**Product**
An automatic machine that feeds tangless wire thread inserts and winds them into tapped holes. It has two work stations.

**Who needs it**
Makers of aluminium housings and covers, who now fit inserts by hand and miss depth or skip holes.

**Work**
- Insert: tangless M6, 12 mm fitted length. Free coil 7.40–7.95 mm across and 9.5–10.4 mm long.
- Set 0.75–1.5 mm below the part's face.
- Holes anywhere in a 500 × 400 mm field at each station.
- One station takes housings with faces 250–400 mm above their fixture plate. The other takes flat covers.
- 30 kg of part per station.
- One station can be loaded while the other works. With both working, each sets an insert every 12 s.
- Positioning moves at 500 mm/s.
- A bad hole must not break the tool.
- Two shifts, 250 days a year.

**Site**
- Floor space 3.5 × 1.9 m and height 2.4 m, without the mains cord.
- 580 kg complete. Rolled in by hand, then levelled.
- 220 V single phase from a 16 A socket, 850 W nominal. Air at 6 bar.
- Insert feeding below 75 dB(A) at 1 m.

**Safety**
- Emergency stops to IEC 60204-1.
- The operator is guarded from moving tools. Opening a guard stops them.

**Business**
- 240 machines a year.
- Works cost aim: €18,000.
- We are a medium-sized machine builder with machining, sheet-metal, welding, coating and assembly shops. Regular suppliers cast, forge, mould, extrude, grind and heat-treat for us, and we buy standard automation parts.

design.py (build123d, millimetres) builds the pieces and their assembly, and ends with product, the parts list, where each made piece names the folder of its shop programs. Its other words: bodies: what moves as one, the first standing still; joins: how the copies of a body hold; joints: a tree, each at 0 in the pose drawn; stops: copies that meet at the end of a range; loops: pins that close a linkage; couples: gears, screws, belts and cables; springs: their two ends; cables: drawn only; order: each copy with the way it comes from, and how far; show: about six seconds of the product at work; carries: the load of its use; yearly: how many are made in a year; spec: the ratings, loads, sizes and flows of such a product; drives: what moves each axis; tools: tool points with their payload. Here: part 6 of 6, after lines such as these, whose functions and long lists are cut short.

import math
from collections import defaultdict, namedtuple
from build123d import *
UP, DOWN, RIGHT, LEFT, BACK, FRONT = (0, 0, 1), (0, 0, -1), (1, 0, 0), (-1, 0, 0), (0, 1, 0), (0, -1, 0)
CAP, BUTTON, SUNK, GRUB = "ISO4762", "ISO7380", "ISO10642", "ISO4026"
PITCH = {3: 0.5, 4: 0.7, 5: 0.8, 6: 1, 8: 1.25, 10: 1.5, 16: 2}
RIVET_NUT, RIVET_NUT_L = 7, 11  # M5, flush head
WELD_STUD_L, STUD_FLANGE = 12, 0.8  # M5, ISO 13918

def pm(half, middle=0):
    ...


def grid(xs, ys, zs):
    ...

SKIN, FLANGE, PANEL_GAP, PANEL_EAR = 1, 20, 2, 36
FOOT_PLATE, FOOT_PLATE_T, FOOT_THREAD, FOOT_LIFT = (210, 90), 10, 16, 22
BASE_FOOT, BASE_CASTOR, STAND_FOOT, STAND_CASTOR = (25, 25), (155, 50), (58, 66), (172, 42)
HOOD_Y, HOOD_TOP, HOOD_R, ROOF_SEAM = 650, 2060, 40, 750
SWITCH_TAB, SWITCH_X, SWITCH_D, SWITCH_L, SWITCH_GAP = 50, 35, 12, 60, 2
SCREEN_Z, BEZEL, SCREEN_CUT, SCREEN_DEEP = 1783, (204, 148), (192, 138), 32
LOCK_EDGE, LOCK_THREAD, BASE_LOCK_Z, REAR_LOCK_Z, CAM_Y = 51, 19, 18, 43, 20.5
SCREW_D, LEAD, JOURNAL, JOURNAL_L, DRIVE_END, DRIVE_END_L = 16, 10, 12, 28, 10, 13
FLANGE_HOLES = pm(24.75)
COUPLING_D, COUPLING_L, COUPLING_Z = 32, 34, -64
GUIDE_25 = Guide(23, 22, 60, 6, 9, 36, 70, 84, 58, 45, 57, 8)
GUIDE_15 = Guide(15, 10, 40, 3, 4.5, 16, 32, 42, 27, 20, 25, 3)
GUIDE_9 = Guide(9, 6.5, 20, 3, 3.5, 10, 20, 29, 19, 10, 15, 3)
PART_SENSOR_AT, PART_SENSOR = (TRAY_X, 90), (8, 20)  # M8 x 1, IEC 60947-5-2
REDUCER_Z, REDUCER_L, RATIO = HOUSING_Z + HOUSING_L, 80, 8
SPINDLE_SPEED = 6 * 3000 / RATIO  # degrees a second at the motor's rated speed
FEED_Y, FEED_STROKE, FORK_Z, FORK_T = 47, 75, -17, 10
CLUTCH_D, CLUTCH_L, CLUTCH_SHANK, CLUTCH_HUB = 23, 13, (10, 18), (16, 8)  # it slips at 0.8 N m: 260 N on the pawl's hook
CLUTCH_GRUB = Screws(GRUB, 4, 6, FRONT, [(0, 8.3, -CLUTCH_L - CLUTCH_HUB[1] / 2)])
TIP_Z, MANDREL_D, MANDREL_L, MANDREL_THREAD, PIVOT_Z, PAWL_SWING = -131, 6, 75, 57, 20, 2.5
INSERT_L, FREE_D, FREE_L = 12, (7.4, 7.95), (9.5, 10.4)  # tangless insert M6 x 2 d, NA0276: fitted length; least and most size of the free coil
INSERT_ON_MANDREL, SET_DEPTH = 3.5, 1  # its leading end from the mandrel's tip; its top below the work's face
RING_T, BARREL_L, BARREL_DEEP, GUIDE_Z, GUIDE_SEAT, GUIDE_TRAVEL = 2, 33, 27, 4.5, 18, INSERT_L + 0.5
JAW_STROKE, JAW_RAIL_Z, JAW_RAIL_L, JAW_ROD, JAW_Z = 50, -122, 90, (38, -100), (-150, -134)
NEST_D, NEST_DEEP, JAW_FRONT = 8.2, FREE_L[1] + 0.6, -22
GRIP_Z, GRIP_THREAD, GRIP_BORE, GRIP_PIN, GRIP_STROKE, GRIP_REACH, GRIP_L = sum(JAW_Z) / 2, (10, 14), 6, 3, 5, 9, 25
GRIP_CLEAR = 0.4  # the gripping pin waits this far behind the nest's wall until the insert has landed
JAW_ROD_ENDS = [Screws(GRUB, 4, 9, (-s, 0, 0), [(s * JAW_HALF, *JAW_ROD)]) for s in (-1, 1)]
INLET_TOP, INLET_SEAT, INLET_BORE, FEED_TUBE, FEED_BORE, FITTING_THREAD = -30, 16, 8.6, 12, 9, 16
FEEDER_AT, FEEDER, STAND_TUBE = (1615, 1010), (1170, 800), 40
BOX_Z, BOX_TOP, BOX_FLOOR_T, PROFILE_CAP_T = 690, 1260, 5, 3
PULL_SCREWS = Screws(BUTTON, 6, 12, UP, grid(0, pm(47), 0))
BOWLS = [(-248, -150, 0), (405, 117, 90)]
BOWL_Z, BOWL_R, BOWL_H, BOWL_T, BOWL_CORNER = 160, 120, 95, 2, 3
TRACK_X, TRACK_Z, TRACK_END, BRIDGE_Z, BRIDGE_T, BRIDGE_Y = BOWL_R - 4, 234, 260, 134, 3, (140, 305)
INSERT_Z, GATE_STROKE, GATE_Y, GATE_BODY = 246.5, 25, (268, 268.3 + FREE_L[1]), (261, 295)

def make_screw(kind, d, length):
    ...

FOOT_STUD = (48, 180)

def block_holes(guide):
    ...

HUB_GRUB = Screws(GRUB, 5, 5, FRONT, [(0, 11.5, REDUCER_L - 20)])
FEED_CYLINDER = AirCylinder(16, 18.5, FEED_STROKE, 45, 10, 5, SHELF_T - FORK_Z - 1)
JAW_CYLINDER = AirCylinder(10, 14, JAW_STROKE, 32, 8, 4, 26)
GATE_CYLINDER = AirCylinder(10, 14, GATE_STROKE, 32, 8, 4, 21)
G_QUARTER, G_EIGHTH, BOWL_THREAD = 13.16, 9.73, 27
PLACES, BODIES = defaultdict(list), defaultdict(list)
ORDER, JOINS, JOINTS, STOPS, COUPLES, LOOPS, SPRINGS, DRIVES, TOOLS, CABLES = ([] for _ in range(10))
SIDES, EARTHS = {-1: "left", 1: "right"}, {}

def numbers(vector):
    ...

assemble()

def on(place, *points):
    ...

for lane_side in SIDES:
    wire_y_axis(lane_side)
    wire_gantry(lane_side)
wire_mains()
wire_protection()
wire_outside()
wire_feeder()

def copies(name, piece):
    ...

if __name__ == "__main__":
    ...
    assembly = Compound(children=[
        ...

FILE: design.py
        *copies("Cap screw M6x10", make_screw(CAP, 6, 10)),  # Cap screw M6x10
        *copies("Cap screw M6x12", make_screw(CAP, 6, 12)),  # Cap screw M6x12
        *copies("Cap screw M6x16", make_screw(CAP, 6, 16)),  # Cap screw M6x16
        *copies("Cap screw M6x20", make_screw(CAP, 6, 20)),  # Cap screw M6x20
        *copies("Cap screw M6x25", make_screw(CAP, 6, 25)),  # Cap screw M6x25
        *copies("Cap screw M8x20", make_screw(CAP, 8, 20)),  # Cap screw M8x20
        *copies("Cap screw M8x25", make_screw(CAP, 8, 25)),  # Cap screw M8x25
        *copies("Cap screw M8x30", make_screw(CAP, 8, 30)),  # Cap screw M8x30
        *copies("Cap screw M8x35", make_screw(CAP, 8, 35)),  # Cap screw M8x35
        *copies("Countersunk screw M5x16", make_screw(SUNK, 5, 16)),  # Countersunk screw M5x16
        *copies("Countersunk screw M6x20", make_screw(SUNK, 6, 20)),  # Countersunk screw M6x20
        *copies("Set screw M4x6", make_screw(GRUB, 4, 6)),  # Set screw M4x6
        *copies("Set screw M5x5", make_screw(GRUB, 5, 5)),  # Set screw M5x5
        *copies("Set screw M5x8", make_screw(GRUB, 5, 8)),  # Set screw M5x8
        *copies("Set screw M5x10", make_screw(GRUB, 5, 10)),  # Set screw M5x10
        *copies("Set screw M5x12", make_screw(GRUB, 5, 12)),  # Set screw M5x12
    ])

PAINT, SILVER, BLACK, GREY = "#cbcac2 paint", "aluminium", "#1e2024 anodised aluminium", "#6f6e70 anodised aluminium"
ORIGIN = [(0, 0, 0)]


def made(material, finish, *names):
    return {name: {"folder": name.lower().replace(" ", "_"), "material": material, "finish": finish} for name in names}


def threads(d, points, way, length, pitch=None, male=False):
    return [{"male": male, "d": d, "pitch": pitch or PITCH[d], "from": numbers(p), "to": numbers(Vector(p) + Vector(way) * length)} for p in points]


def bought(name, material, finish, grams, tapped_at=None):
    return {"bought": name, "material": material, "finish": finish, "grams": grams, **({"threads": tapped_at} if tapped_at else {})}


JOURNAL_THREAD = threads(JOURNAL, [(0, 0, -JOURNAL_L)], UP, 13, 1, True)
BOX_THREADS = threads(4, grid(pm(15), pm(35), 0), UP, 12.4)
REGULATOR_THREADS = (threads(4, grid(pm(12), 0, 0), BACK, 8.4) + threads(BOWL_THREAD, [(0, 25, -20)], UP, 9, 1.5)
                     + threads(G_EIGHTH, [(0, 46, 0)], FRONT, 9, 0.907) + threads(G_QUARTER, [(20, 25, 0)], LEFT, 11, 1.337))
FOOT = "levelling foot M16 x 120, base 90 with rubber pad, 1000 kg"
CASTOR = "low swivel castor, top plate 74 x 74, 65 x 33 nylon, 300 kg"
HINGE = "cabinet butt hinge 48 x 56, zinc, for M5 countersunk screws"
LOCK = "cabinet cam lock with escutcheon and key, M19"
BOLT = "stand-off spring bolt 8 mm, 15 throw"
Y_GUIDE = "profile rail and carriages 25, flanged, 1300 long, 26.5 kN"
X_GUIDE = "profile rail and carriages miniature 15, standard, 1390 long, 4.61 kN"
Z_GUIDE = "profile rail and carriages miniature 15, standard, 380 long, 4.61 kN"
JAW_GUIDE = "profile rail and carriage miniature 9, standard, 90 long, 1.86 kN"
X_SCREW = "ball screw and nut 16 x 10, thread 649 long, 10.8 kN"
Y_SCREW = "ball screw and nut 16 x 10, thread 739 long, 10.8 kN"
Z_SCREW = "ball screw and nut 16 x 10, thread 349 long, 10.8 kN"
SERVO = "AC servo motor 60 mm, 220 V 400 W, 1.27 N m, 3000 rpm, 5000 at most, 17-bit encoder"
BRAKED_SERVO = "AC servo motor 60 mm, 220 V 200 W, 0.64 N m, 3000 rpm, 17-bit encoder, 24 V spring brake"
REDUCER = "planetary reducer 60 mm, 8:1, 30 N m peak"
SPLINE = "ball spline 13 with keyed nut 24 x 36, 39 N m static, 166 long, machined end"
CLUTCH = "ball-detent torque limiter (slip clutch) 23 mm, 0.4 to 1 N m both ways, set to 0.8, shank 10, bore 6"
MANDREL = "tangless insert mandrel M6 with sprung pawl"
FEED_RAM = "round air cylinder 16 x 75, nose M10x1, 121 N at 6 bar, with flow controls and reed switches"
JAW_RAM = "round air cylinder 10 x 50, nose M8x1, 47 N at 6 bar, with flow controls and reed switches"
GATE_RAM = "round air cylinder 10 x 25, nose M8x1, 47 N at 6 bar, with flow controls and reed switches"
GRIP_RAM = "pin air cylinder 6 x 5, body M10x1, single acting with spring return, 13 N at 6 bar"
HMI = "touchscreen 7 inch, 24 V 8 W"
STATION = "button station: start, reset and emergency stop with 2 NC, 24 V"
TEACH = "jog and teach box with lead, 24 V"
DISPLAY = "torque display 5 inch in desk case, 24 V 4 W"
VIBRATOR = "vibratory bowl drive 200, 220 V 80 W"

PIECES = {
    **made("mild steel S235", PAINT, "Base post", "Base hinge post", "Base long rail", "Base side rail", "Base long sill", "Base side sill", "Base upright", "Deck",
           "Base foot plate", "Stand foot plate", "Tab", "Hinge pad", "Long door rib", "Short door rib"),
    **made("aluminium 6063-T6", PAINT, "Hood post", "Hood hinge post", "Fascia rail", "Fascia rib",
           "Head rail", "Hood tie", "Hood door rail", "Roof bearer"),
    **made("aluminium 6061-T6", PAINT, "Hood foot", "Hood tab"),
    **made("mild steel S235", PAINT, "Stand leg", "Stand long rail", "Stand cross rail", "Stand bearer", "Door stop",
           "Upper door stop", "Track bridge"),
    **made("aluminium 6061-T6", PAINT, "Switch tab"),
    **made("mild steel S235", PAINT, "Column pad", "Support seat", "Trough seat", "Column seat", "Post seat"),
    **made("steel DC01", PAINT, "Base floor", "Left panel"),
    **made("aluminium 5052-H32", PAINT, "Right panel", "Rear panel", "Socket recess", "Air recess"),
    **made("steel DC01", PAINT, "Base door", "Base lock door", "Side door", "Rear door", "Rear lock door", "Box door"),
    **made("aluminium 5052-H32", PAINT, "Hood front", "Hood roof", "Hood side", "Hood back", "Roof hatch"),
    **made("steel DC01", PAINT, "Stand shelf", "Right stand shelf"),
    **made("galvanised steel DX51D", "zinc steel", "Electrical plate", "Screen clamp", "Chain tray", "Chain arm", "Sensor flag"),
    **made("FR4", "green", "Brake board"),
    **made("acrylic", "clear", "Side pane", "Rear pane"),
    **made("acrylic", "black plastic", "Window frame"),
    **made("acrylic", "#7b6f50 plastic", "Box pane"),
    **made("acrylic", "#c9b995 plastic", "Hatch", "Hatch spigot"),
    **made("stainless steel 304", "stainless steel", "Lock cam", "Fork plate", "Bowl", "Bowl spiral", "Bowl gutter", "Bowl wiper", "Bowl selector", "Straight track",
           "Escapement lid"),
    **made("mild steel S235", "blackened steel", "Bearing retainer"),
    **made("aluminium 6061-T6", SILVER, "Motor mount", "Tail support", "Saddle", "Yoke", "Table", "Column foot", "Post plate", "Beam end plate", "Z end plate",
           "Cover block", "Cross plate", "Head plate", "Shelf", "Spindle housing", "Bearing spacer", "Feed fork", "Nose bracket", "Cylinder lug", "Inlet block",
           "Escapement body", "Bowl cone", "Locating pin"),
    **made("aluminium 6061-T6", BLACK, "Trough cap", "Block riser", "Fixture post", "Housing base"),
    **made("aluminium 6061-T6", GREY, "Low fixture plate", "Post base plate", "Raised fixture plate"),
    **made("aluminium 6063-T6", SILVER, "Rail support", "Trough", "Column", "Centre post", "Beam", "Z bed", "Box post", "Box long rail", "Box cross rail"),
    **made("aluminium 6063-T6", PAINT, "Lid rib"),
    **made("aluminium 5052-H32", SILVER, "Trough cover", "Beam cover", "Chain shelf", "Z cover"),
    **made("aluminium 5052-H32", "#1583b8 paint", "Head cover"),
    **made("aluminium 5052-H32", PAINT, "Box floor", "Box side panel", "Box back panel", "Box lid"),
    **made("acetal (POM)", "white plastic", "Locator", "Long locator", "Contact ring"),
    **made("alloy steel 42CrMo4", "blackened steel", "Drive sleeve", "Tool barrel"),
    **made("stainless steel 303", "stainless steel", "Chuck"),
    **made("phosphor bronze", "bronze", "Guide sleeve"),
    **made("spring steel", "spring steel", "Sleeve spring"),
    **made("alloy steel 42CrMo4", "nickel steel", "Receiving jaw", "Escapement gate"),
    **made("foam", "dark grey foam", "Side lining", "Back lining"),
    "Nut M4": {"bought": "ISO4032 M4"},
    "Thin nut M4": {"bought": "ISO4035 M4"},
    "Thin nut M5": {"bought": "ISO4035 M5"},
    "Thin nut M6": {"bought": "ISO4035 M6"},
    "Sensor nut": {"bought": "ISO4035 M8x1"},
    "Foot nut": {"bought": "ISO4035 M16"},
    "Dowel": {"bought": "ISO2338 5x12"},
    "Long dowel": {"bought": "ISO2338 5x24"},
    "Pane stud": {"bought": "STUD M4x12"},
    "Nut M5": {"bought": "ISO4032 M5"},
    "Chuck pin": {"bought": "ISO2338 5x20"},
    "Diamond pin": bought("relieved locating pin 5 m6 x 12, hardened", "tool steel", "ground steel", 1.5),
    "Weld stud": bought("weld stud ISO 13918 PT M5 x 12", "mild steel", "copper", 2, threads(5, [(0, 0, WELD_STUD_L)], DOWN, WELD_STUD_L - 1, male=True)),
    "Aluminium weld stud": bought("weld stud ISO 13918 PT M5 x 12, AlMg3", "aluminium", "aluminium", 0.7,
                                  threads(5, [(0, 0, WELD_STUD_L)], DOWN, WELD_STUD_L - 1, male=True)),
    "Lock nut": bought("hex lock nut M19x1", "brass", "nickel", 3, threads(LOCK_THREAD, ORIGIN, UP, 3, 1)),
    "Pane nut": bought("nylon-insert lock nut M4 with captive washer 12", "steel", "zinc steel", 1.7, threads(4, [(0, 0, 1)], UP, 5)),
    "Panel nut M12": bought("hex lock nut M12x1", "brass", "nickel", 2, threads(12, ORIGIN, UP, 2.5, 1)),
    "Panel nut M14": bought("hex lock nut M14x1", "brass", "nickel", 2.2, threads(14, ORIGIN, UP, 2.5, 1)),
    "Panel nut M16": bought("hex lock nut M16x1", "brass", "nickel", 2.5, threads(16, ORIGIN, UP, 2.5, 1)),
    "Outlet nut": bought("hex lock nut M16x1.5", "brass", "nickel", 3, threads(16, ORIGIN, UP, 3, 1.5)),
    "Board spacer": bought("hexagon standoff M3 x 10, tapped through", "brass", "brass", 1.6, threads(3, ORIGIN, UP, 10)),
    "Rivet nut": bought("blind rivet nut M5 with flush head, for a 7 hole", "steel", "zinc steel", 1.5, threads(5, [(0, 0, 3)], UP, RIVET_NUT_L - 3)),
    "Toothed washer": bought("toothed lock washer DIN 6797 for M5", "spring steel", "zinc steel", 0.25),
    "Slot nut": bought("T-slot nut for profile, slot 8, M5, steel", "steel", "zinc steel", 12, threads(5, [(0, 1, 0)], BACK, 8)),
    "Parallel key": bought("parallel key DIN 6885 A 5 x 5 x 20", "steel", "bright steel", 3.7),
    "Circlip": bought("retaining circlip DIN 471 for a 10 shaft", "spring steel", "blackened spring steel", 0.43),
    "Buffer": bought("urethane buffer ring 28 x 18 x 10, self-adhesive", "TPU", "#c98a2b rubber", 4.5),
    "Bearing 7001 inner": bought("angular contact ball bearing 7001 2RS, 12 x 28 x 8", "bearing steel", "ground steel", 7),
    "Bearing 7001 outer": bought("angular contact ball bearing 7001 2RS, 12 x 28 x 8", "bearing steel", "ground steel", 15),
    "Bearing 6900 inner": bought("ball bearing 6900 ZZ, 10 x 22 x 6", "bearing steel", "ground steel", 3),
    "Bearing 6900 outer": bought("ball bearing 6900 ZZ, 10 x 22 x 6", "bearing steel", "ground steel", 7),
    "Bearing 6901 inner": bought("ball bearing 6901 ZZ, 12 x 24 x 6", "bearing steel", "ground steel", 3),
    "Bearing 6901 outer": bought("ball bearing 6901 ZZ, 12 x 24 x 6", "bearing steel", "ground steel", 8),
    "Bearing 6806 inner": bought("ball bearing 6806 ZZ, 30 x 42 x 7", "bearing steel", "ground steel", 8),
    "Bearing 6806 outer": bought("ball bearing 6806 ZZ, 30 x 42 x 7", "bearing steel", "ground steel", 18),
    "Levelling foot": bought(FOOT, "steel", "chrome", 520, threads(FOOT_THREAD, [(0, 0, FOOT_STUD[1])], DOWN, 120, male=True)),
    "Foot pad": bought(FOOT, "rubber", "#c8642d plastic", 110),
    "Castor fork": bought(CASTOR, "steel", "black paint", 520),
    "Castor wheel": bought(CASTOR, "PA6", "black plastic", 120),
    "Hinge frame leaf": bought(HINGE, "zinc", "satin nickel", 48),
    "Hinge door leaf": bought(HINGE, "zinc", "satin nickel", 42),
    "Door magnet": bought("pot magnet 12 x 20 with M5 stud, 25 N", "steel", "nickel", 18, threads(5, ORIGIN, BACK, 6, male=True)),
    "Flush handle": bought("snap-in flush pull 44 x 112", "ABS", "#a9aaa8 plastic", 25),
    "Lock body": bought(LOCK, "zinc", "chrome", 110, threads(LOCK_THREAD, ORIGIN, BACK, 20, 1, True)),
    "Lock plug": bought(LOCK, "zinc", "chrome", 35, threads(5, [(0, CAM_Y + 1.9, 0)], FRONT, 9.5)),
    "Bolt case": bought(BOLT, "steel", "zinc steel", 140),
    "Bolt pin": bought(BOLT, "steel", "zinc steel", 52),
    "Bolt spring": bought(BOLT, "spring steel", "spring steel", 2.5),
    "Door switch": bought("fail-safe inductive door sensor M12, 4 mm, two channels, 24 V", "brass", "nickel", 30, threads(SWITCH_D, ORIGIN, UP, 45, 1, True)),
    "Roof grommet": bought("snap-in oblong grommet for a 260 x 40 slot in 1 sheet", "PA6", "black plastic", 7),
    "Tube clip": bought("self-adhesive saddle clip for two 12 mm tubes", "PA6", "white plastic", 6),
    "Pull handle": bought("bridge handle, 94 centres, M6 inserts", "PA6-GF30", "black plastic", 40, threads(6, PULL_SCREWS.points, UP, 10)),
    "Profile cap": bought("end cap for 40 x 40 profile", "PA6", "black plastic", 6),
    "Support cap": bought("end cap for 40 x 80 profile", "PA6", "black plastic", 15),
    "Column duct": bought("slotted wire duct 40 x 40 x 500, self-adhesive", "PVC", "#5f7fd0 plastic", 140),
    "Deck duct": bought("slotted wire duct 40 x 40 x 380, self-adhesive", "PVC", "#5f7fd0 plastic", 105),
    "Cable chain": bought("cable chain 15 x 100 with two dividers, radius 75, 960 long", "PA6", "black plastic", 560),
    "Chain end link": bought("end bracket with strain relief for cable chain 15 x 100", "PA6", "black plastic", 42),
    "Table chain": bought("cable chain 15 x 57, radius 48, 1020 long", "PA6", "black plastic", 400),
    "Table chain end link": bought("end bracket with strain relief for cable chain 15 x 57", "PA6", "black plastic", 29),
    "Small bushing": bought("snap-in cable grommet for a 20 hole in 5 plate", "PA6", "black plastic", 1.2),
    "Large bushing": bought("snap-in cable grommet for a 70 hole in 5 plate", "PA6", "black plastic", 4.3),
    "Lid bushing": bought("snap-in cable grommet for a 30 hole in 1.5 sheet", "PA6", "black plastic", 1.4),
    "Earth lug": bought("earth ring lug for M5, 2.5 mm2", "copper", "tin", 1.6),
    "Wall plug": bought("moulded mains plug with earth, 16 A 250 V", "PVC", "black plastic", 40),
    "Y rail": bought(Y_GUIDE, "bearing steel", "ground steel", 4170),
    "Y block": bought(Y_GUIDE, "bearing steel", "#1c2b57 paint", 590, threads(8, block_holes(GUIDE_25), FRONT, 14)),
    "X rail": bought(X_GUIDE, "bearing steel", "ground steel", 1470),
    "X block": bought(X_GUIDE, "bearing steel", "ground steel", 59, threads(3, block_holes(GUIDE_15), FRONT, 4)),
    "Z rail": bought(Z_GUIDE, "bearing steel", "ground steel", 400),
    "Z block": bought(Z_GUIDE, "bearing steel", "ground steel", 59, threads(3, block_holes(GUIDE_15), FRONT, 4)),
    "Jaw rail": bought(JAW_GUIDE, "bearing steel", "ground steel", 34),
    "Jaw block": bought(JAW_GUIDE, "bearing steel", "ground steel", 16, threads(3, block_holes(GUIDE_9), FRONT, 4)),
    "X ball screw": bought(X_SCREW, "bearing steel", "bright steel", 990, JOURNAL_THREAD),
    "X ball nut": bought(X_SCREW, "bearing steel", "grey steel", 241),
    "Y ball screw": bought(Y_SCREW, "bearing steel", "bright steel", 1120, JOURNAL_THREAD),
    "Y ball nut": bought(Y_SCREW, "bearing steel", "grey steel", 241),
    "Z ball screw": bought(Z_SCREW, "bearing steel", "bright steel", 550, JOURNAL_THREAD),
    "Z ball nut": bought(Z_SCREW, "bearing steel", "grey steel", 241),
    "Bearing nut": bought("bearing lock nut M12x1", "steel", "blackened steel", 16, threads(JOURNAL, ORIGIN, DOWN, 11, 1)),
    "Coupling": bought("flexible shaft coupling 32 x 34, bores 10 and 14, 6 N m", "aluminium", "aluminium", 55, threads(5, grid(0, COUPLING_D / 2, (8, 28)), FRONT, 10)),
    "Servo motor": bought(SERVO, "aluminium", "black paint", 950),
    "Servo motor rotor": bought(SERVO, "steel", "bright steel", 320),
    "Brake motor": bought(BRAKED_SERVO, "aluminium", "black paint", 1000),
    "Brake motor rotor": bought(BRAKED_SERVO, "steel", "bright steel", 300),
    "Reducer case": bought(REDUCER, "aluminium", "aluminium", 550,
                           threads(5, grid(FLANGE_HOLES, FLANGE_HOLES, 0), UP, 10) + threads(5, grid(FLANGE_HOLES, FLANGE_HOLES, REDUCER_L), DOWN, 10)),
    "Reducer output": bought(REDUCER, "steel", "bright steel", 280),
    "Reducer input": bought(REDUCER, "steel", "bright steel", 110, threads(5, [(0, 12, HUB_GRUB.points[0][2])], FRONT, 5)),
    "Spline nut": bought(SPLINE, "bearing steel", "ground steel", 80),
    "Spline key": bought(SPLINE, "steel", "bright steel", 1.2),
    "Spline shaft": bought(SPLINE, "bearing steel", "ground steel", 160),
    "Clutch body": bought(CLUTCH, "steel", "bright steel", 32),
    "Clutch hub": bought(CLUTCH, "steel", "bright steel", 25, threads(CLUTCH_GRUB.d, [(0, CLUTCH_HUB[0] / 2, CLUTCH_GRUB.points[0][2])], FRONT, 5)),
    "Mandrel": bought(MANDREL, "tool steel", "blackened steel", 13, threads(MANDREL_D, ORIGIN, UP, MANDREL_THREAD, male=True)),
    "Pawl": bought(MANDREL, "tool steel", "bright steel", 1.4),
    "Pawl spring": bought(MANDREL, "spring steel", "spring steel", 0.02),
    "Feed cylinder": bought(FEED_RAM, "stainless steel 304", "stainless steel", 82, threads(FEED_CYLINDER.nose, ORIGIN, UP, 8, 1, True)),
    "Feed cylinder rod": bought(FEED_RAM, "stainless steel", "chrome", 27, threads(FEED_CYLINDER.rod, [(0, 0, FEED_CYLINDER.reach)], DOWN, 12, male=True)),
    "Jaw cylinder": bought(JAW_RAM, "stainless steel 304", "stainless steel", 35, threads(JAW_CYLINDER.nose, ORIGIN, UP, 8, 1, True)),
    "Jaw cylinder rod": bought(JAW_RAM, "stainless steel", "chrome", 12, threads(JAW_CYLINDER.rod, [(0, 0, JAW_CYLINDER.reach)], DOWN, 12, male=True)),
    "Gate cylinder": bought(GATE_RAM, "stainless steel 304", "stainless steel", 28, threads(GATE_CYLINDER.nose, ORIGIN, UP, 8, 1, True)),
    "Gate cylinder rod": bought(GATE_RAM, "stainless steel", "chrome", 8, threads(GATE_CYLINDER.rod, [(0, 0, GATE_CYLINDER.reach)], DOWN, 12, male=True)),
    "Grip cylinder": bought(GRIP_RAM, "brass", "nickel", 10, threads(GRIP_THREAD[0], ORIGIN, DOWN, GRIP_THREAD[1], 1, True)),
    "Grip pin": bought(GRIP_RAM, "stainless steel", "chrome", 2),
    "Grip nut": bought("hex lock nut M10x1", "brass", "nickel", 1.2, threads(GRIP_THREAD[0], ORIGIN, UP, 3, 1)),
    "Check valve": bought("double pilot check valve with a separate pilot port, for 4 mm tube, 10 bar", "aluminium", "aluminium", 45),
    "Fibre sensor": bought("fibre optic sensor head M3, with 24 V amplifier in its lead", "brass", "#d2483c plastic", 1.3, threads(3, ORIGIN, UP, 14, male=True)),
    "Fixture sensor": bought("inductive proximity sensor M8x1, short, flush, 2 mm, 24 V", "brass", "nickel", 12, threads(PART_SENSOR[0], ORIGIN, UP, PART_SENSOR[1], 1, True)),
    "Limit sensor": bought("inductive proximity sensor, flat block, 4 mm, 24 V", "PBT", "black plastic", 6),
    "Touchscreen": bought(HMI, "ABS", "#26282e plastic", 560, threads(4, grid(pm(85), SCREEN_DEEP, 0), FRONT, 8.8)),
    "Touchscreen glass": bought(HMI, "glass", "#a9c8ea plastic", 70),
    "Hood lamp": bought("LED machine lamp 900 long, 24 V 12 W", "aluminium", "white plastic", 350),
    "Button station": bought(STATION, "ABS", "#b4b9b8 plastic", 330, BOX_THREADS),
    "Station button": bought(STATION, "ABS", "#303236 plastic", 8),
    "Stop collar": bought(STATION, "ABS", "#e39a2c plastic", 10),
    "Stop mushroom": bought(STATION, "ABS", "#b5211d plastic", 15),
    "Teach box": bought(TEACH, "ABS", "#c2c1b6 plastic", 220, BOX_THREADS),
    "Teach plug": bought(TEACH, "PVC", "black plastic", 20),
    "Teach knob": bought(TEACH, "ABS", "#24407e plastic", 4),
    "Teach button": bought(TEACH, "ABS", "#17603a plastic", 2),
    "Torque display": bought(DISPLAY, "ABS", "#dcdacb plastic", 350, BOX_THREADS),
    "Display bezel": bought(DISPLAY, "ABS", "black plastic", 60),
    "Display glass": bought(DISPLAY, "glass", "#b9bfcc plastic", 35),
    "Rocker switch": bought("lit rocker switch, 2 poles, 16 A 250 V, snap-in", "PA6", "black plastic", 14),
    "Mains inlet": bought("snap-in mains inlet IEC 60320 C20, 16 A 250 V", "PA6", "black plastic", 11),
    "Mains plug": bought("IEC C19 connector of the mains cord, 16 A 250 V", "PVC", "black plastic", 25),
    "Fuse holder": bought("panel fuse holder with fuse T16 A 250 V", "bakelite", "black plastic", 8, threads(12, ORIGIN, DOWN, 12, 1, True)),
    "Round connector": bought("GX16 aviation connector, 6 pins, socket with plug, for 24 V", "zinc", "nickel", 30, threads(16, ORIGIN, DOWN, 10, 1, True)),
    "Feeder connector": bought("GX16 aviation connector, 8 pins, socket with plug, for 24 V", "zinc", "nickel", 30, threads(16, ORIGIN, DOWN, 10, 1, True)),
    "Display connector": bought("GX16 aviation connector, 4 pins, socket with plug, for 24 V", "zinc", "nickel", 30, threads(16, ORIGIN, DOWN, 10, 1, True)),
    "Feeder outlet": bought("touch-proof M12 power socket with plug, S-coded, 2 poles and leading earth, 630 V 12 A", "brass", "nickel", 45,
                            threads(16, ORIGIN, DOWN, 10, 1.5, True)),
    "Bulkhead fitting": bought("push-in bulkhead fitting for 4 mm tube, 10 bar", "brass", "nickel", 16, threads(12, ORIGIN, DOWN, 12, 1, True)),
    "Blow bulkhead fitting": bought("push-in bulkhead fitting for 6 mm tube, 10 bar", "brass", "nickel", 22, threads(14, ORIGIN, DOWN, 12, 1, True)),
    "Main bulkhead fitting": bought("push-in bulkhead fitting for 8 mm tube, 10 bar", "brass", "nickel", 28, threads(16, ORIGIN, DOWN, 12, 1, True)),
    "Feed tube fitting": bought("bored-through push-in fitting M16x1 for 12 mm tube", "brass", "nickel", 22, threads(FITTING_THREAD, ORIGIN, DOWN, 6, 1, True)),
    "Filter regulator": bought("air filter regulator G1/4, 10 bar", "aluminium", "black paint", 220, REGULATOR_THREADS),
    "Filter bowl": bought("filter bowl with drain, 10 bar", "PC", "clear", 45, threads(BOWL_THREAD, [(0, 25, -20)], UP, 7, 1.5, True)),
    "Pressure gauge": bought("air gauge 42, G1/8 at the back, 10 bar", "steel", "#d9dde2 paint", 50, threads(G_EIGHTH, [(0, 46, 0)], FRONT, 7, 0.907, True)),
    "Shut-off valve": bought("sleeve shut-off valve G1/4 with coupling plug, 10 bar", "aluminium", "#1b86b4 paint", 60,
                             threads(G_QUARTER, [(20, 25, 0)], LEFT, 9, 1.337, True)),
    "Cabinet fan": bought("axial fan 120 x 120 x 25, 24 V 4 W", "PBT", "black plastic", 150, threads(4, grid(pm(52.5), SKIN, pm(52.5)), BACK, 24)),
    "Servo drive": bought("AC servo drive 220 V 400 W, 2.8 A, 8.4 A peak, with safe torque off and dynamic brake", "aluminium", "#35373b plastic", 800),
    "Motion controller": bought("motion controller, 8 axes, 48 inputs, 24 outputs, 24 V 10 W", "steel", "#4a4f57 paint", 1100),
    "Power supply": bought("enclosed power supply 24 V 150 W, 6.5 A", "aluminium", "aluminium", 480),
    "Mains filter": bought("mains filter 250 V 16 A", "steel", "zinc steel", 350),
    "Feeder controller": bought("two-channel vibratory feeder controller 220 V 1.5 A", "aluminium", "#c9c6b8 paint", 800),
    "Valve manifold": bought("manifold with six 5/2 solenoid valves, two with regulators, 24 V 2.5 W each, 8 bar", "aluminium", "aluminium", 1050),
    "Dump valve": bought("3/2 solenoid dump valve with soft start and pressure switch, 24 V 2.5 W, 10 bar", "aluminium", "aluminium", 450),
    "DIN rail": bought("DIN rail 35 x 7.5 x 600", "steel", "zinc steel", 200),
    "Circuit breaker": bought("circuit breaker, 2 poles, C16, 230 V", "PA6", "white plastic", 220),
    "Branch breaker": bought("residual-current circuit breaker (RCBO), 2 poles, C4, 30 mA, 230 V", "PA6", "white plastic", 220),
    "Drive breaker": bought("circuit breaker, 2 poles, C10, 230 V", "PA6", "white plastic", 220),
    "Contactor": bought("contactor 18 A, coil 24 V", "PA6", "#55595e plastic", 350),
    "Safety relay": bought("configurable safety relay 24 V: six two-channel inputs, manual reset, instant and delayed outputs", "PA6", "#e3c020 plastic", 270),
    "Terminal row": bought("row of 40 rail terminals, 2.5 mm2, with earth and fuse terminals", "PA6", "grey plastic", 320),
    "Air tank": bought("air receiver 20 litres, 10 bar, on feet, with safety valve and drain", "steel", "#33363b paint", 9000,
                       threads(6, grid(pm(205), pm(55), 0), UP, 6)),
    "Vibrator base": bought(VIBRATOR, "cast iron", "#d9ae18 paint", 9800),
    "Vibrator coil": bought(VIBRATOR, "copper", "copper", 1200),
    "Vibrator spring": bought(VIBRATOR, "spring steel", "blackened steel", 115),
    "Vibrator top": bought(VIBRATOR, "aluminium", "#d9ae18 paint", 1200, threads(8, [(0, 0, BOWL_Z)], DOWN, 14.5)),
    "Vibrator foot": bought(VIBRATOR, "rubber", "black rubber", 30, threads(6, ORIGIN, UP, 12)),
    "Linear vibrator": bought("linear vibratory drive 100, 220 V 15 W", "steel", "#d9ae18 paint", 1900,
                              threads(5, grid(TRACK_X, (165, 235), BRIDGE_Z), UP, 10.6) + threads(4, grid(pm(12, TRACK_X), (165, 235), TRACK_Z), DOWN, 9.9)),
    "Blow fitting": bought("straight push-in air fitting M5 for 6 mm tube", "brass", "nickel", 6, threads(5, ORIGIN, DOWN, 4, male=True)),
    "Button screw M3x6": {"bought": "ISO7380 M3x6"},
    "Button screw M3x8": {"bought": "ISO7380 M3x8"},
    "Button screw M4x8": {"bought": "ISO7380 M4x8"},
    "Button screw M4x10": {"bought": "ISO7380 M4x10"},
    "Button screw M5x6": {"bought": "ISO7380 M5x6"},
    "Button screw M5x8": {"bought": "ISO7380 M5x8"},
    "Button screw M5x10": {"bought": "ISO7380 M5x10"},
    "Button screw M5x12": {"bought": "ISO7380 M5x12"},
    "Button screw M5x20": {"bought": "ISO7380 M5x20"},
    "Button screw M6x12": {"bought": "ISO7380 M6x12"},
    "Button screw M8x20": {"bought": "ISO7380 M8x20"},
    "Cap screw M3x8": {"bought": "ISO4762 M3x8"},
    "Cap screw M3x10": {"bought": "ISO4762 M3x10"},

    "Cap screw M3x12": {"bought": "ISO4762 M3x12"},
    "Cap screw M3x30": {"bought": "ISO4762 M3x30"},
    "Cap screw M4x8": {"bought": "ISO4762 M4x8"},
    "Cap screw M4x10": {"bought": "ISO4762 M4x10"},
    "Cap screw M4x16": {"bought": "ISO4762 M4x16"},
    "Cap screw M4x20": {"bought": "ISO4762 M4x20"},
    "Cap screw M5x8": {"bought": "ISO4762 M5x8"},
    "Cap screw M5x12": {"bought": "ISO4762 M5x12"},
    "Cap screw M5x16": {"bought": "ISO4762 M5x16"},
    "Cap screw M5x20": {"bought": "ISO4762 M5x20"},
    "Cap screw M5x25": {"bought": "ISO4762 M5x25"},
    "Cap screw M5x40": {"bought": "ISO4762 M5x40"},
    "Cap screw M6x10": {"bought": "ISO4762 M6x10"},
    "Cap screw M6x12": {"bought": "ISO4762 M6x12"},
    "Cap screw M6x16": {"bought": "ISO4762 M6x16"},
    "Cap screw M6x20": {"bought": "ISO4762 M6x20"},
    "Cap screw M6x25": {"bought": "ISO4762 M6x25"},
    "Cap screw M8x20": {"bought": "ISO4762 M8x20"},
    "Cap screw M8x25": {"bought": "ISO4762 M8x25"},
    "Cap screw M8x30": {"bought": "ISO4762 M8x30"},
    "Cap screw M8x35": {"bought": "ISO4762 M8x35"},
    "Countersunk screw M5x16": {"bought": "ISO10642 M5x16"},
    "Countersunk screw M6x20": {"bought": "ISO10642 M6x20"},
    "Set screw M4x6": {"bought": "ISO4026 M4x6"},
    "Set screw M5x5": {"bought": "ISO4026 M5x5"},
    "Set screw M5x8": {"bought": "ISO4026 M5x8"},
    "Set screw M5x10": {"bought": "ISO4026 M5x10"},
    "Set screw M5x12": {"bought": "ISO4026 M5x12"},
}
PIECES["Receiving jaw"]["threads"] = [thread for rod in JAW_ROD_ENDS for thread in threads(rod.d, rod.points, rod.way, rod.length + 1)]
PIECES["Feed fork"]["threads"] = threads(5, [(0, FEED_Y, 0)], UP, FORK_T)
for plate_name, foot_at in (("Base foot plate", BASE_FOOT), ("Stand foot plate", STAND_FOOT)):
    PIECES[plate_name]["threads"] = threads(FOOT_THREAD, [(*foot_at, -FOOT_PLATE_T / 2)], UP, FOOT_PLATE_T)


def work_cycle():
    """Each head grips the insert in its jaw, winds it onto the mandrel, goes to a hole, winds the insert in and backs out; meanwhile the next is blown to the jaw."""
    both = lambda **moves: {f"{word} {part.replace('_', ' ')}": value for word in SIDES.values() for part, value in moves.items()}
    reach, deepest, grip = TIP_Z - JAW_Z[1], FEED_STROKE - 2, round(GRIP_CLEAR + NEST_D - FREE_D[0], 2)
    pick, drive, back = NEST_DEEP + INSERT_ON_MANDREL, INSERT_L + SET_DEPTH, INSERT_L + SET_DEPTH + INSERT_ON_MANDREL
    turn = lambda travel: 360 * travel / PITCH[MANDREL_D]
    winding = lambda travel, move: {"move": move, "seconds": round(turn(travel) / SPINDLE_SPEED + 0.05, 1), "steady": True}
    return [{"move": both(grip=grip, jaw=JAW_STROKE, feed=reach), "seconds": 0.3},
            winding(pick, {"Y left": 420, "Y right": 520, "X left": -170, "X right": 290, **both(feed=reach + pick, spindle=turn(pick), guide_sleeve=pick - GUIDE_Z)}),
            {"move": both(grip=0, feed=0, guide_sleeve=0), "seconds": 0.1},
            {"move": {"Z left": 160, "Z right": 240, **both(jaw=0)}, "seconds": 0.6},
            {"move": both(feed=deepest - drive, escapement=GATE_STROKE), "seconds": 0.25},
            winding(drive, both(feed=deepest, spindle=turn(pick + drive))),
            winding(back, both(feed=deepest - back, spindle=turn(pick + drive - back))),
            {"move": {"Z left": 0, "Z right": 0, **both(feed=0, escapement=0)}, "seconds": 0.6},
            {"move": {"X left": 0, "X right": 0, "Y left": 0, "Y right": 0}, "seconds": 1.1}]


def blow_passage():
    x, y, turn = BOWLS[0]
    ends = on(Pos(*FEEDER_AT) * Pos(x, y, BOX_Z) * Rot(0, 0, turn), *grid(TRACK_X + GATE_STROKE, (GATE_BODY[0] - 12, GATE_BODY[1] - 2), INSERT_Z))
    return {"of": "air", "bar": 3, "in": numbers(ends[0]), "out": numbers(ends[1]), "open": {"left escapement": GATE_STROKE}, "bore": 2}


product = {
    "name": "Two-head, two-table tangless thread insert robot",
    "yearly": 240,
    "pieces": PIECES,
    "bodies": dict(BODIES),
    "joins": JOINS,
    "joints": JOINTS,
    "stops": STOPS,
    "loops": LOOPS,
    "couples": COUPLES,
    "springs": SPRINGS,
    "drives": DRIVES,
    "tools": TOOLS,  # the raised fixture takes plates and covers; the low one takes housings, whose face stands 210 high or more
    # 220 V, 16 A, in 2.5 mm2 (d 9): wall plug, C20 inlet, T16 A fuse, two-pole rocker, C16 breaker, filter. It draws 3.9 A in use, and 7.4 A with all eight
    #   axes starting at once under load (700 W at the shafts, efficiency 0.85, power factor 0.65, feeders and 24 V); the breakers pass the drives' short peaks.
    #   From the filter, through two contactors in series and a C10 breaker for each side: a 1.5 mm2 lead (d 7.5) to each servo drive (2.8 A, 8.4 A peak).
    #   From the filter, through the C4 RCBO: the 24 V supply, and by the touch-proof outlet the two feeder controllers (0.9 A), each with its bowl and linear drive.
    # Earth: from the inlet to the electrical plate and the terminal row; from there a wire each to filter, supply, frame, three panels, both base doors and hood.
    #   The feeder's floor has its own, from its mains lead. Drives and motors are earthed by a core of their leads, the other doors by their hinges.
    # Drives, from the left: Y, X, Z and spindle of the left side, then of the right. Each has a 4 x 0.75 mm2 motor lead (d 6.5) and an encoder lead (d 5).
    #   Y leads rise through the deck; the others through the column's duct, and those of Z and the spindle on through the X chain, power apart from signals.
    # 24 V, 6.5 A, from the supply to the terminal row and its fuses: controller 0.4 A, touchscreen 0.35 A, torque display 0.2 A, lamp 0.5 A, fan 0.2 A,
    #   valves 1.2 A, contactors and safety relay 0.7 A, brakes 0.7 A, sensors 0.6 A.
    # Controller's inputs: 18 limit and home sensors, 2 fixture sensors (by the table chains), 2 jaw sensors, the reed switches of 4 cylinders, the pressure switch,
    #   both start buttons, the safety relay's instant output, the touchscreen. Outputs: the drives' bus, both manifolds, the brake board, the lamp.
    #   By GX16 sockets: torque display (4 pins), teach box (6), the feeder's run signals and gate switches (8). Each track sensor pauses its own bowl.
    # Stop, category 1: the two stop buttons and the four hood door switches each have a two-channel input of the safety relay. At once the drives brake
    #   (a loaded table from 500 mm/s in 20 ms and 5 mm); 0.1 s later it switches their torque off, by a lead looped through all eight, and drops both contactors.
    #   These cut the drives' mains, and the 24 V of the dump valve and of the brake board: the air vents and the Z brakes close. The front has no guard.
    # Air, 6 bar: shut-off valve, filter regulator, tank, dump valve, manifolds; from them two tubes to each feed, jaw and gate cylinder, and one to each grip
    #   cylinder and blow fitting. The feed's two pass a pilot check valve, which holds the quill where it is when the air vents;
    #   a third tube, from the manifold's supply gallery, keeps it open with the full line pressure. The blow tubes are 6 x 4, the other branches 4 x 2.5.
    #   Regulators on the manifolds give the feed's down stroke 1.5 bar (30 N on the insert) and the blow air 3 bar.
    "cables": CABLES,
    "order": ORDER,
    "show": work_cycle(),
    "carries": [{"on": ["Low fixture plate-1"], "newtons": 300}, {"on": ["Raised fixture plate-1"], "newtons": 300}],
    "spec": {"grams": 580000, "volts": 220, "watts": 850, "size": [None, None, HOOD_TOP], "flows": [blow_passage()]},
}
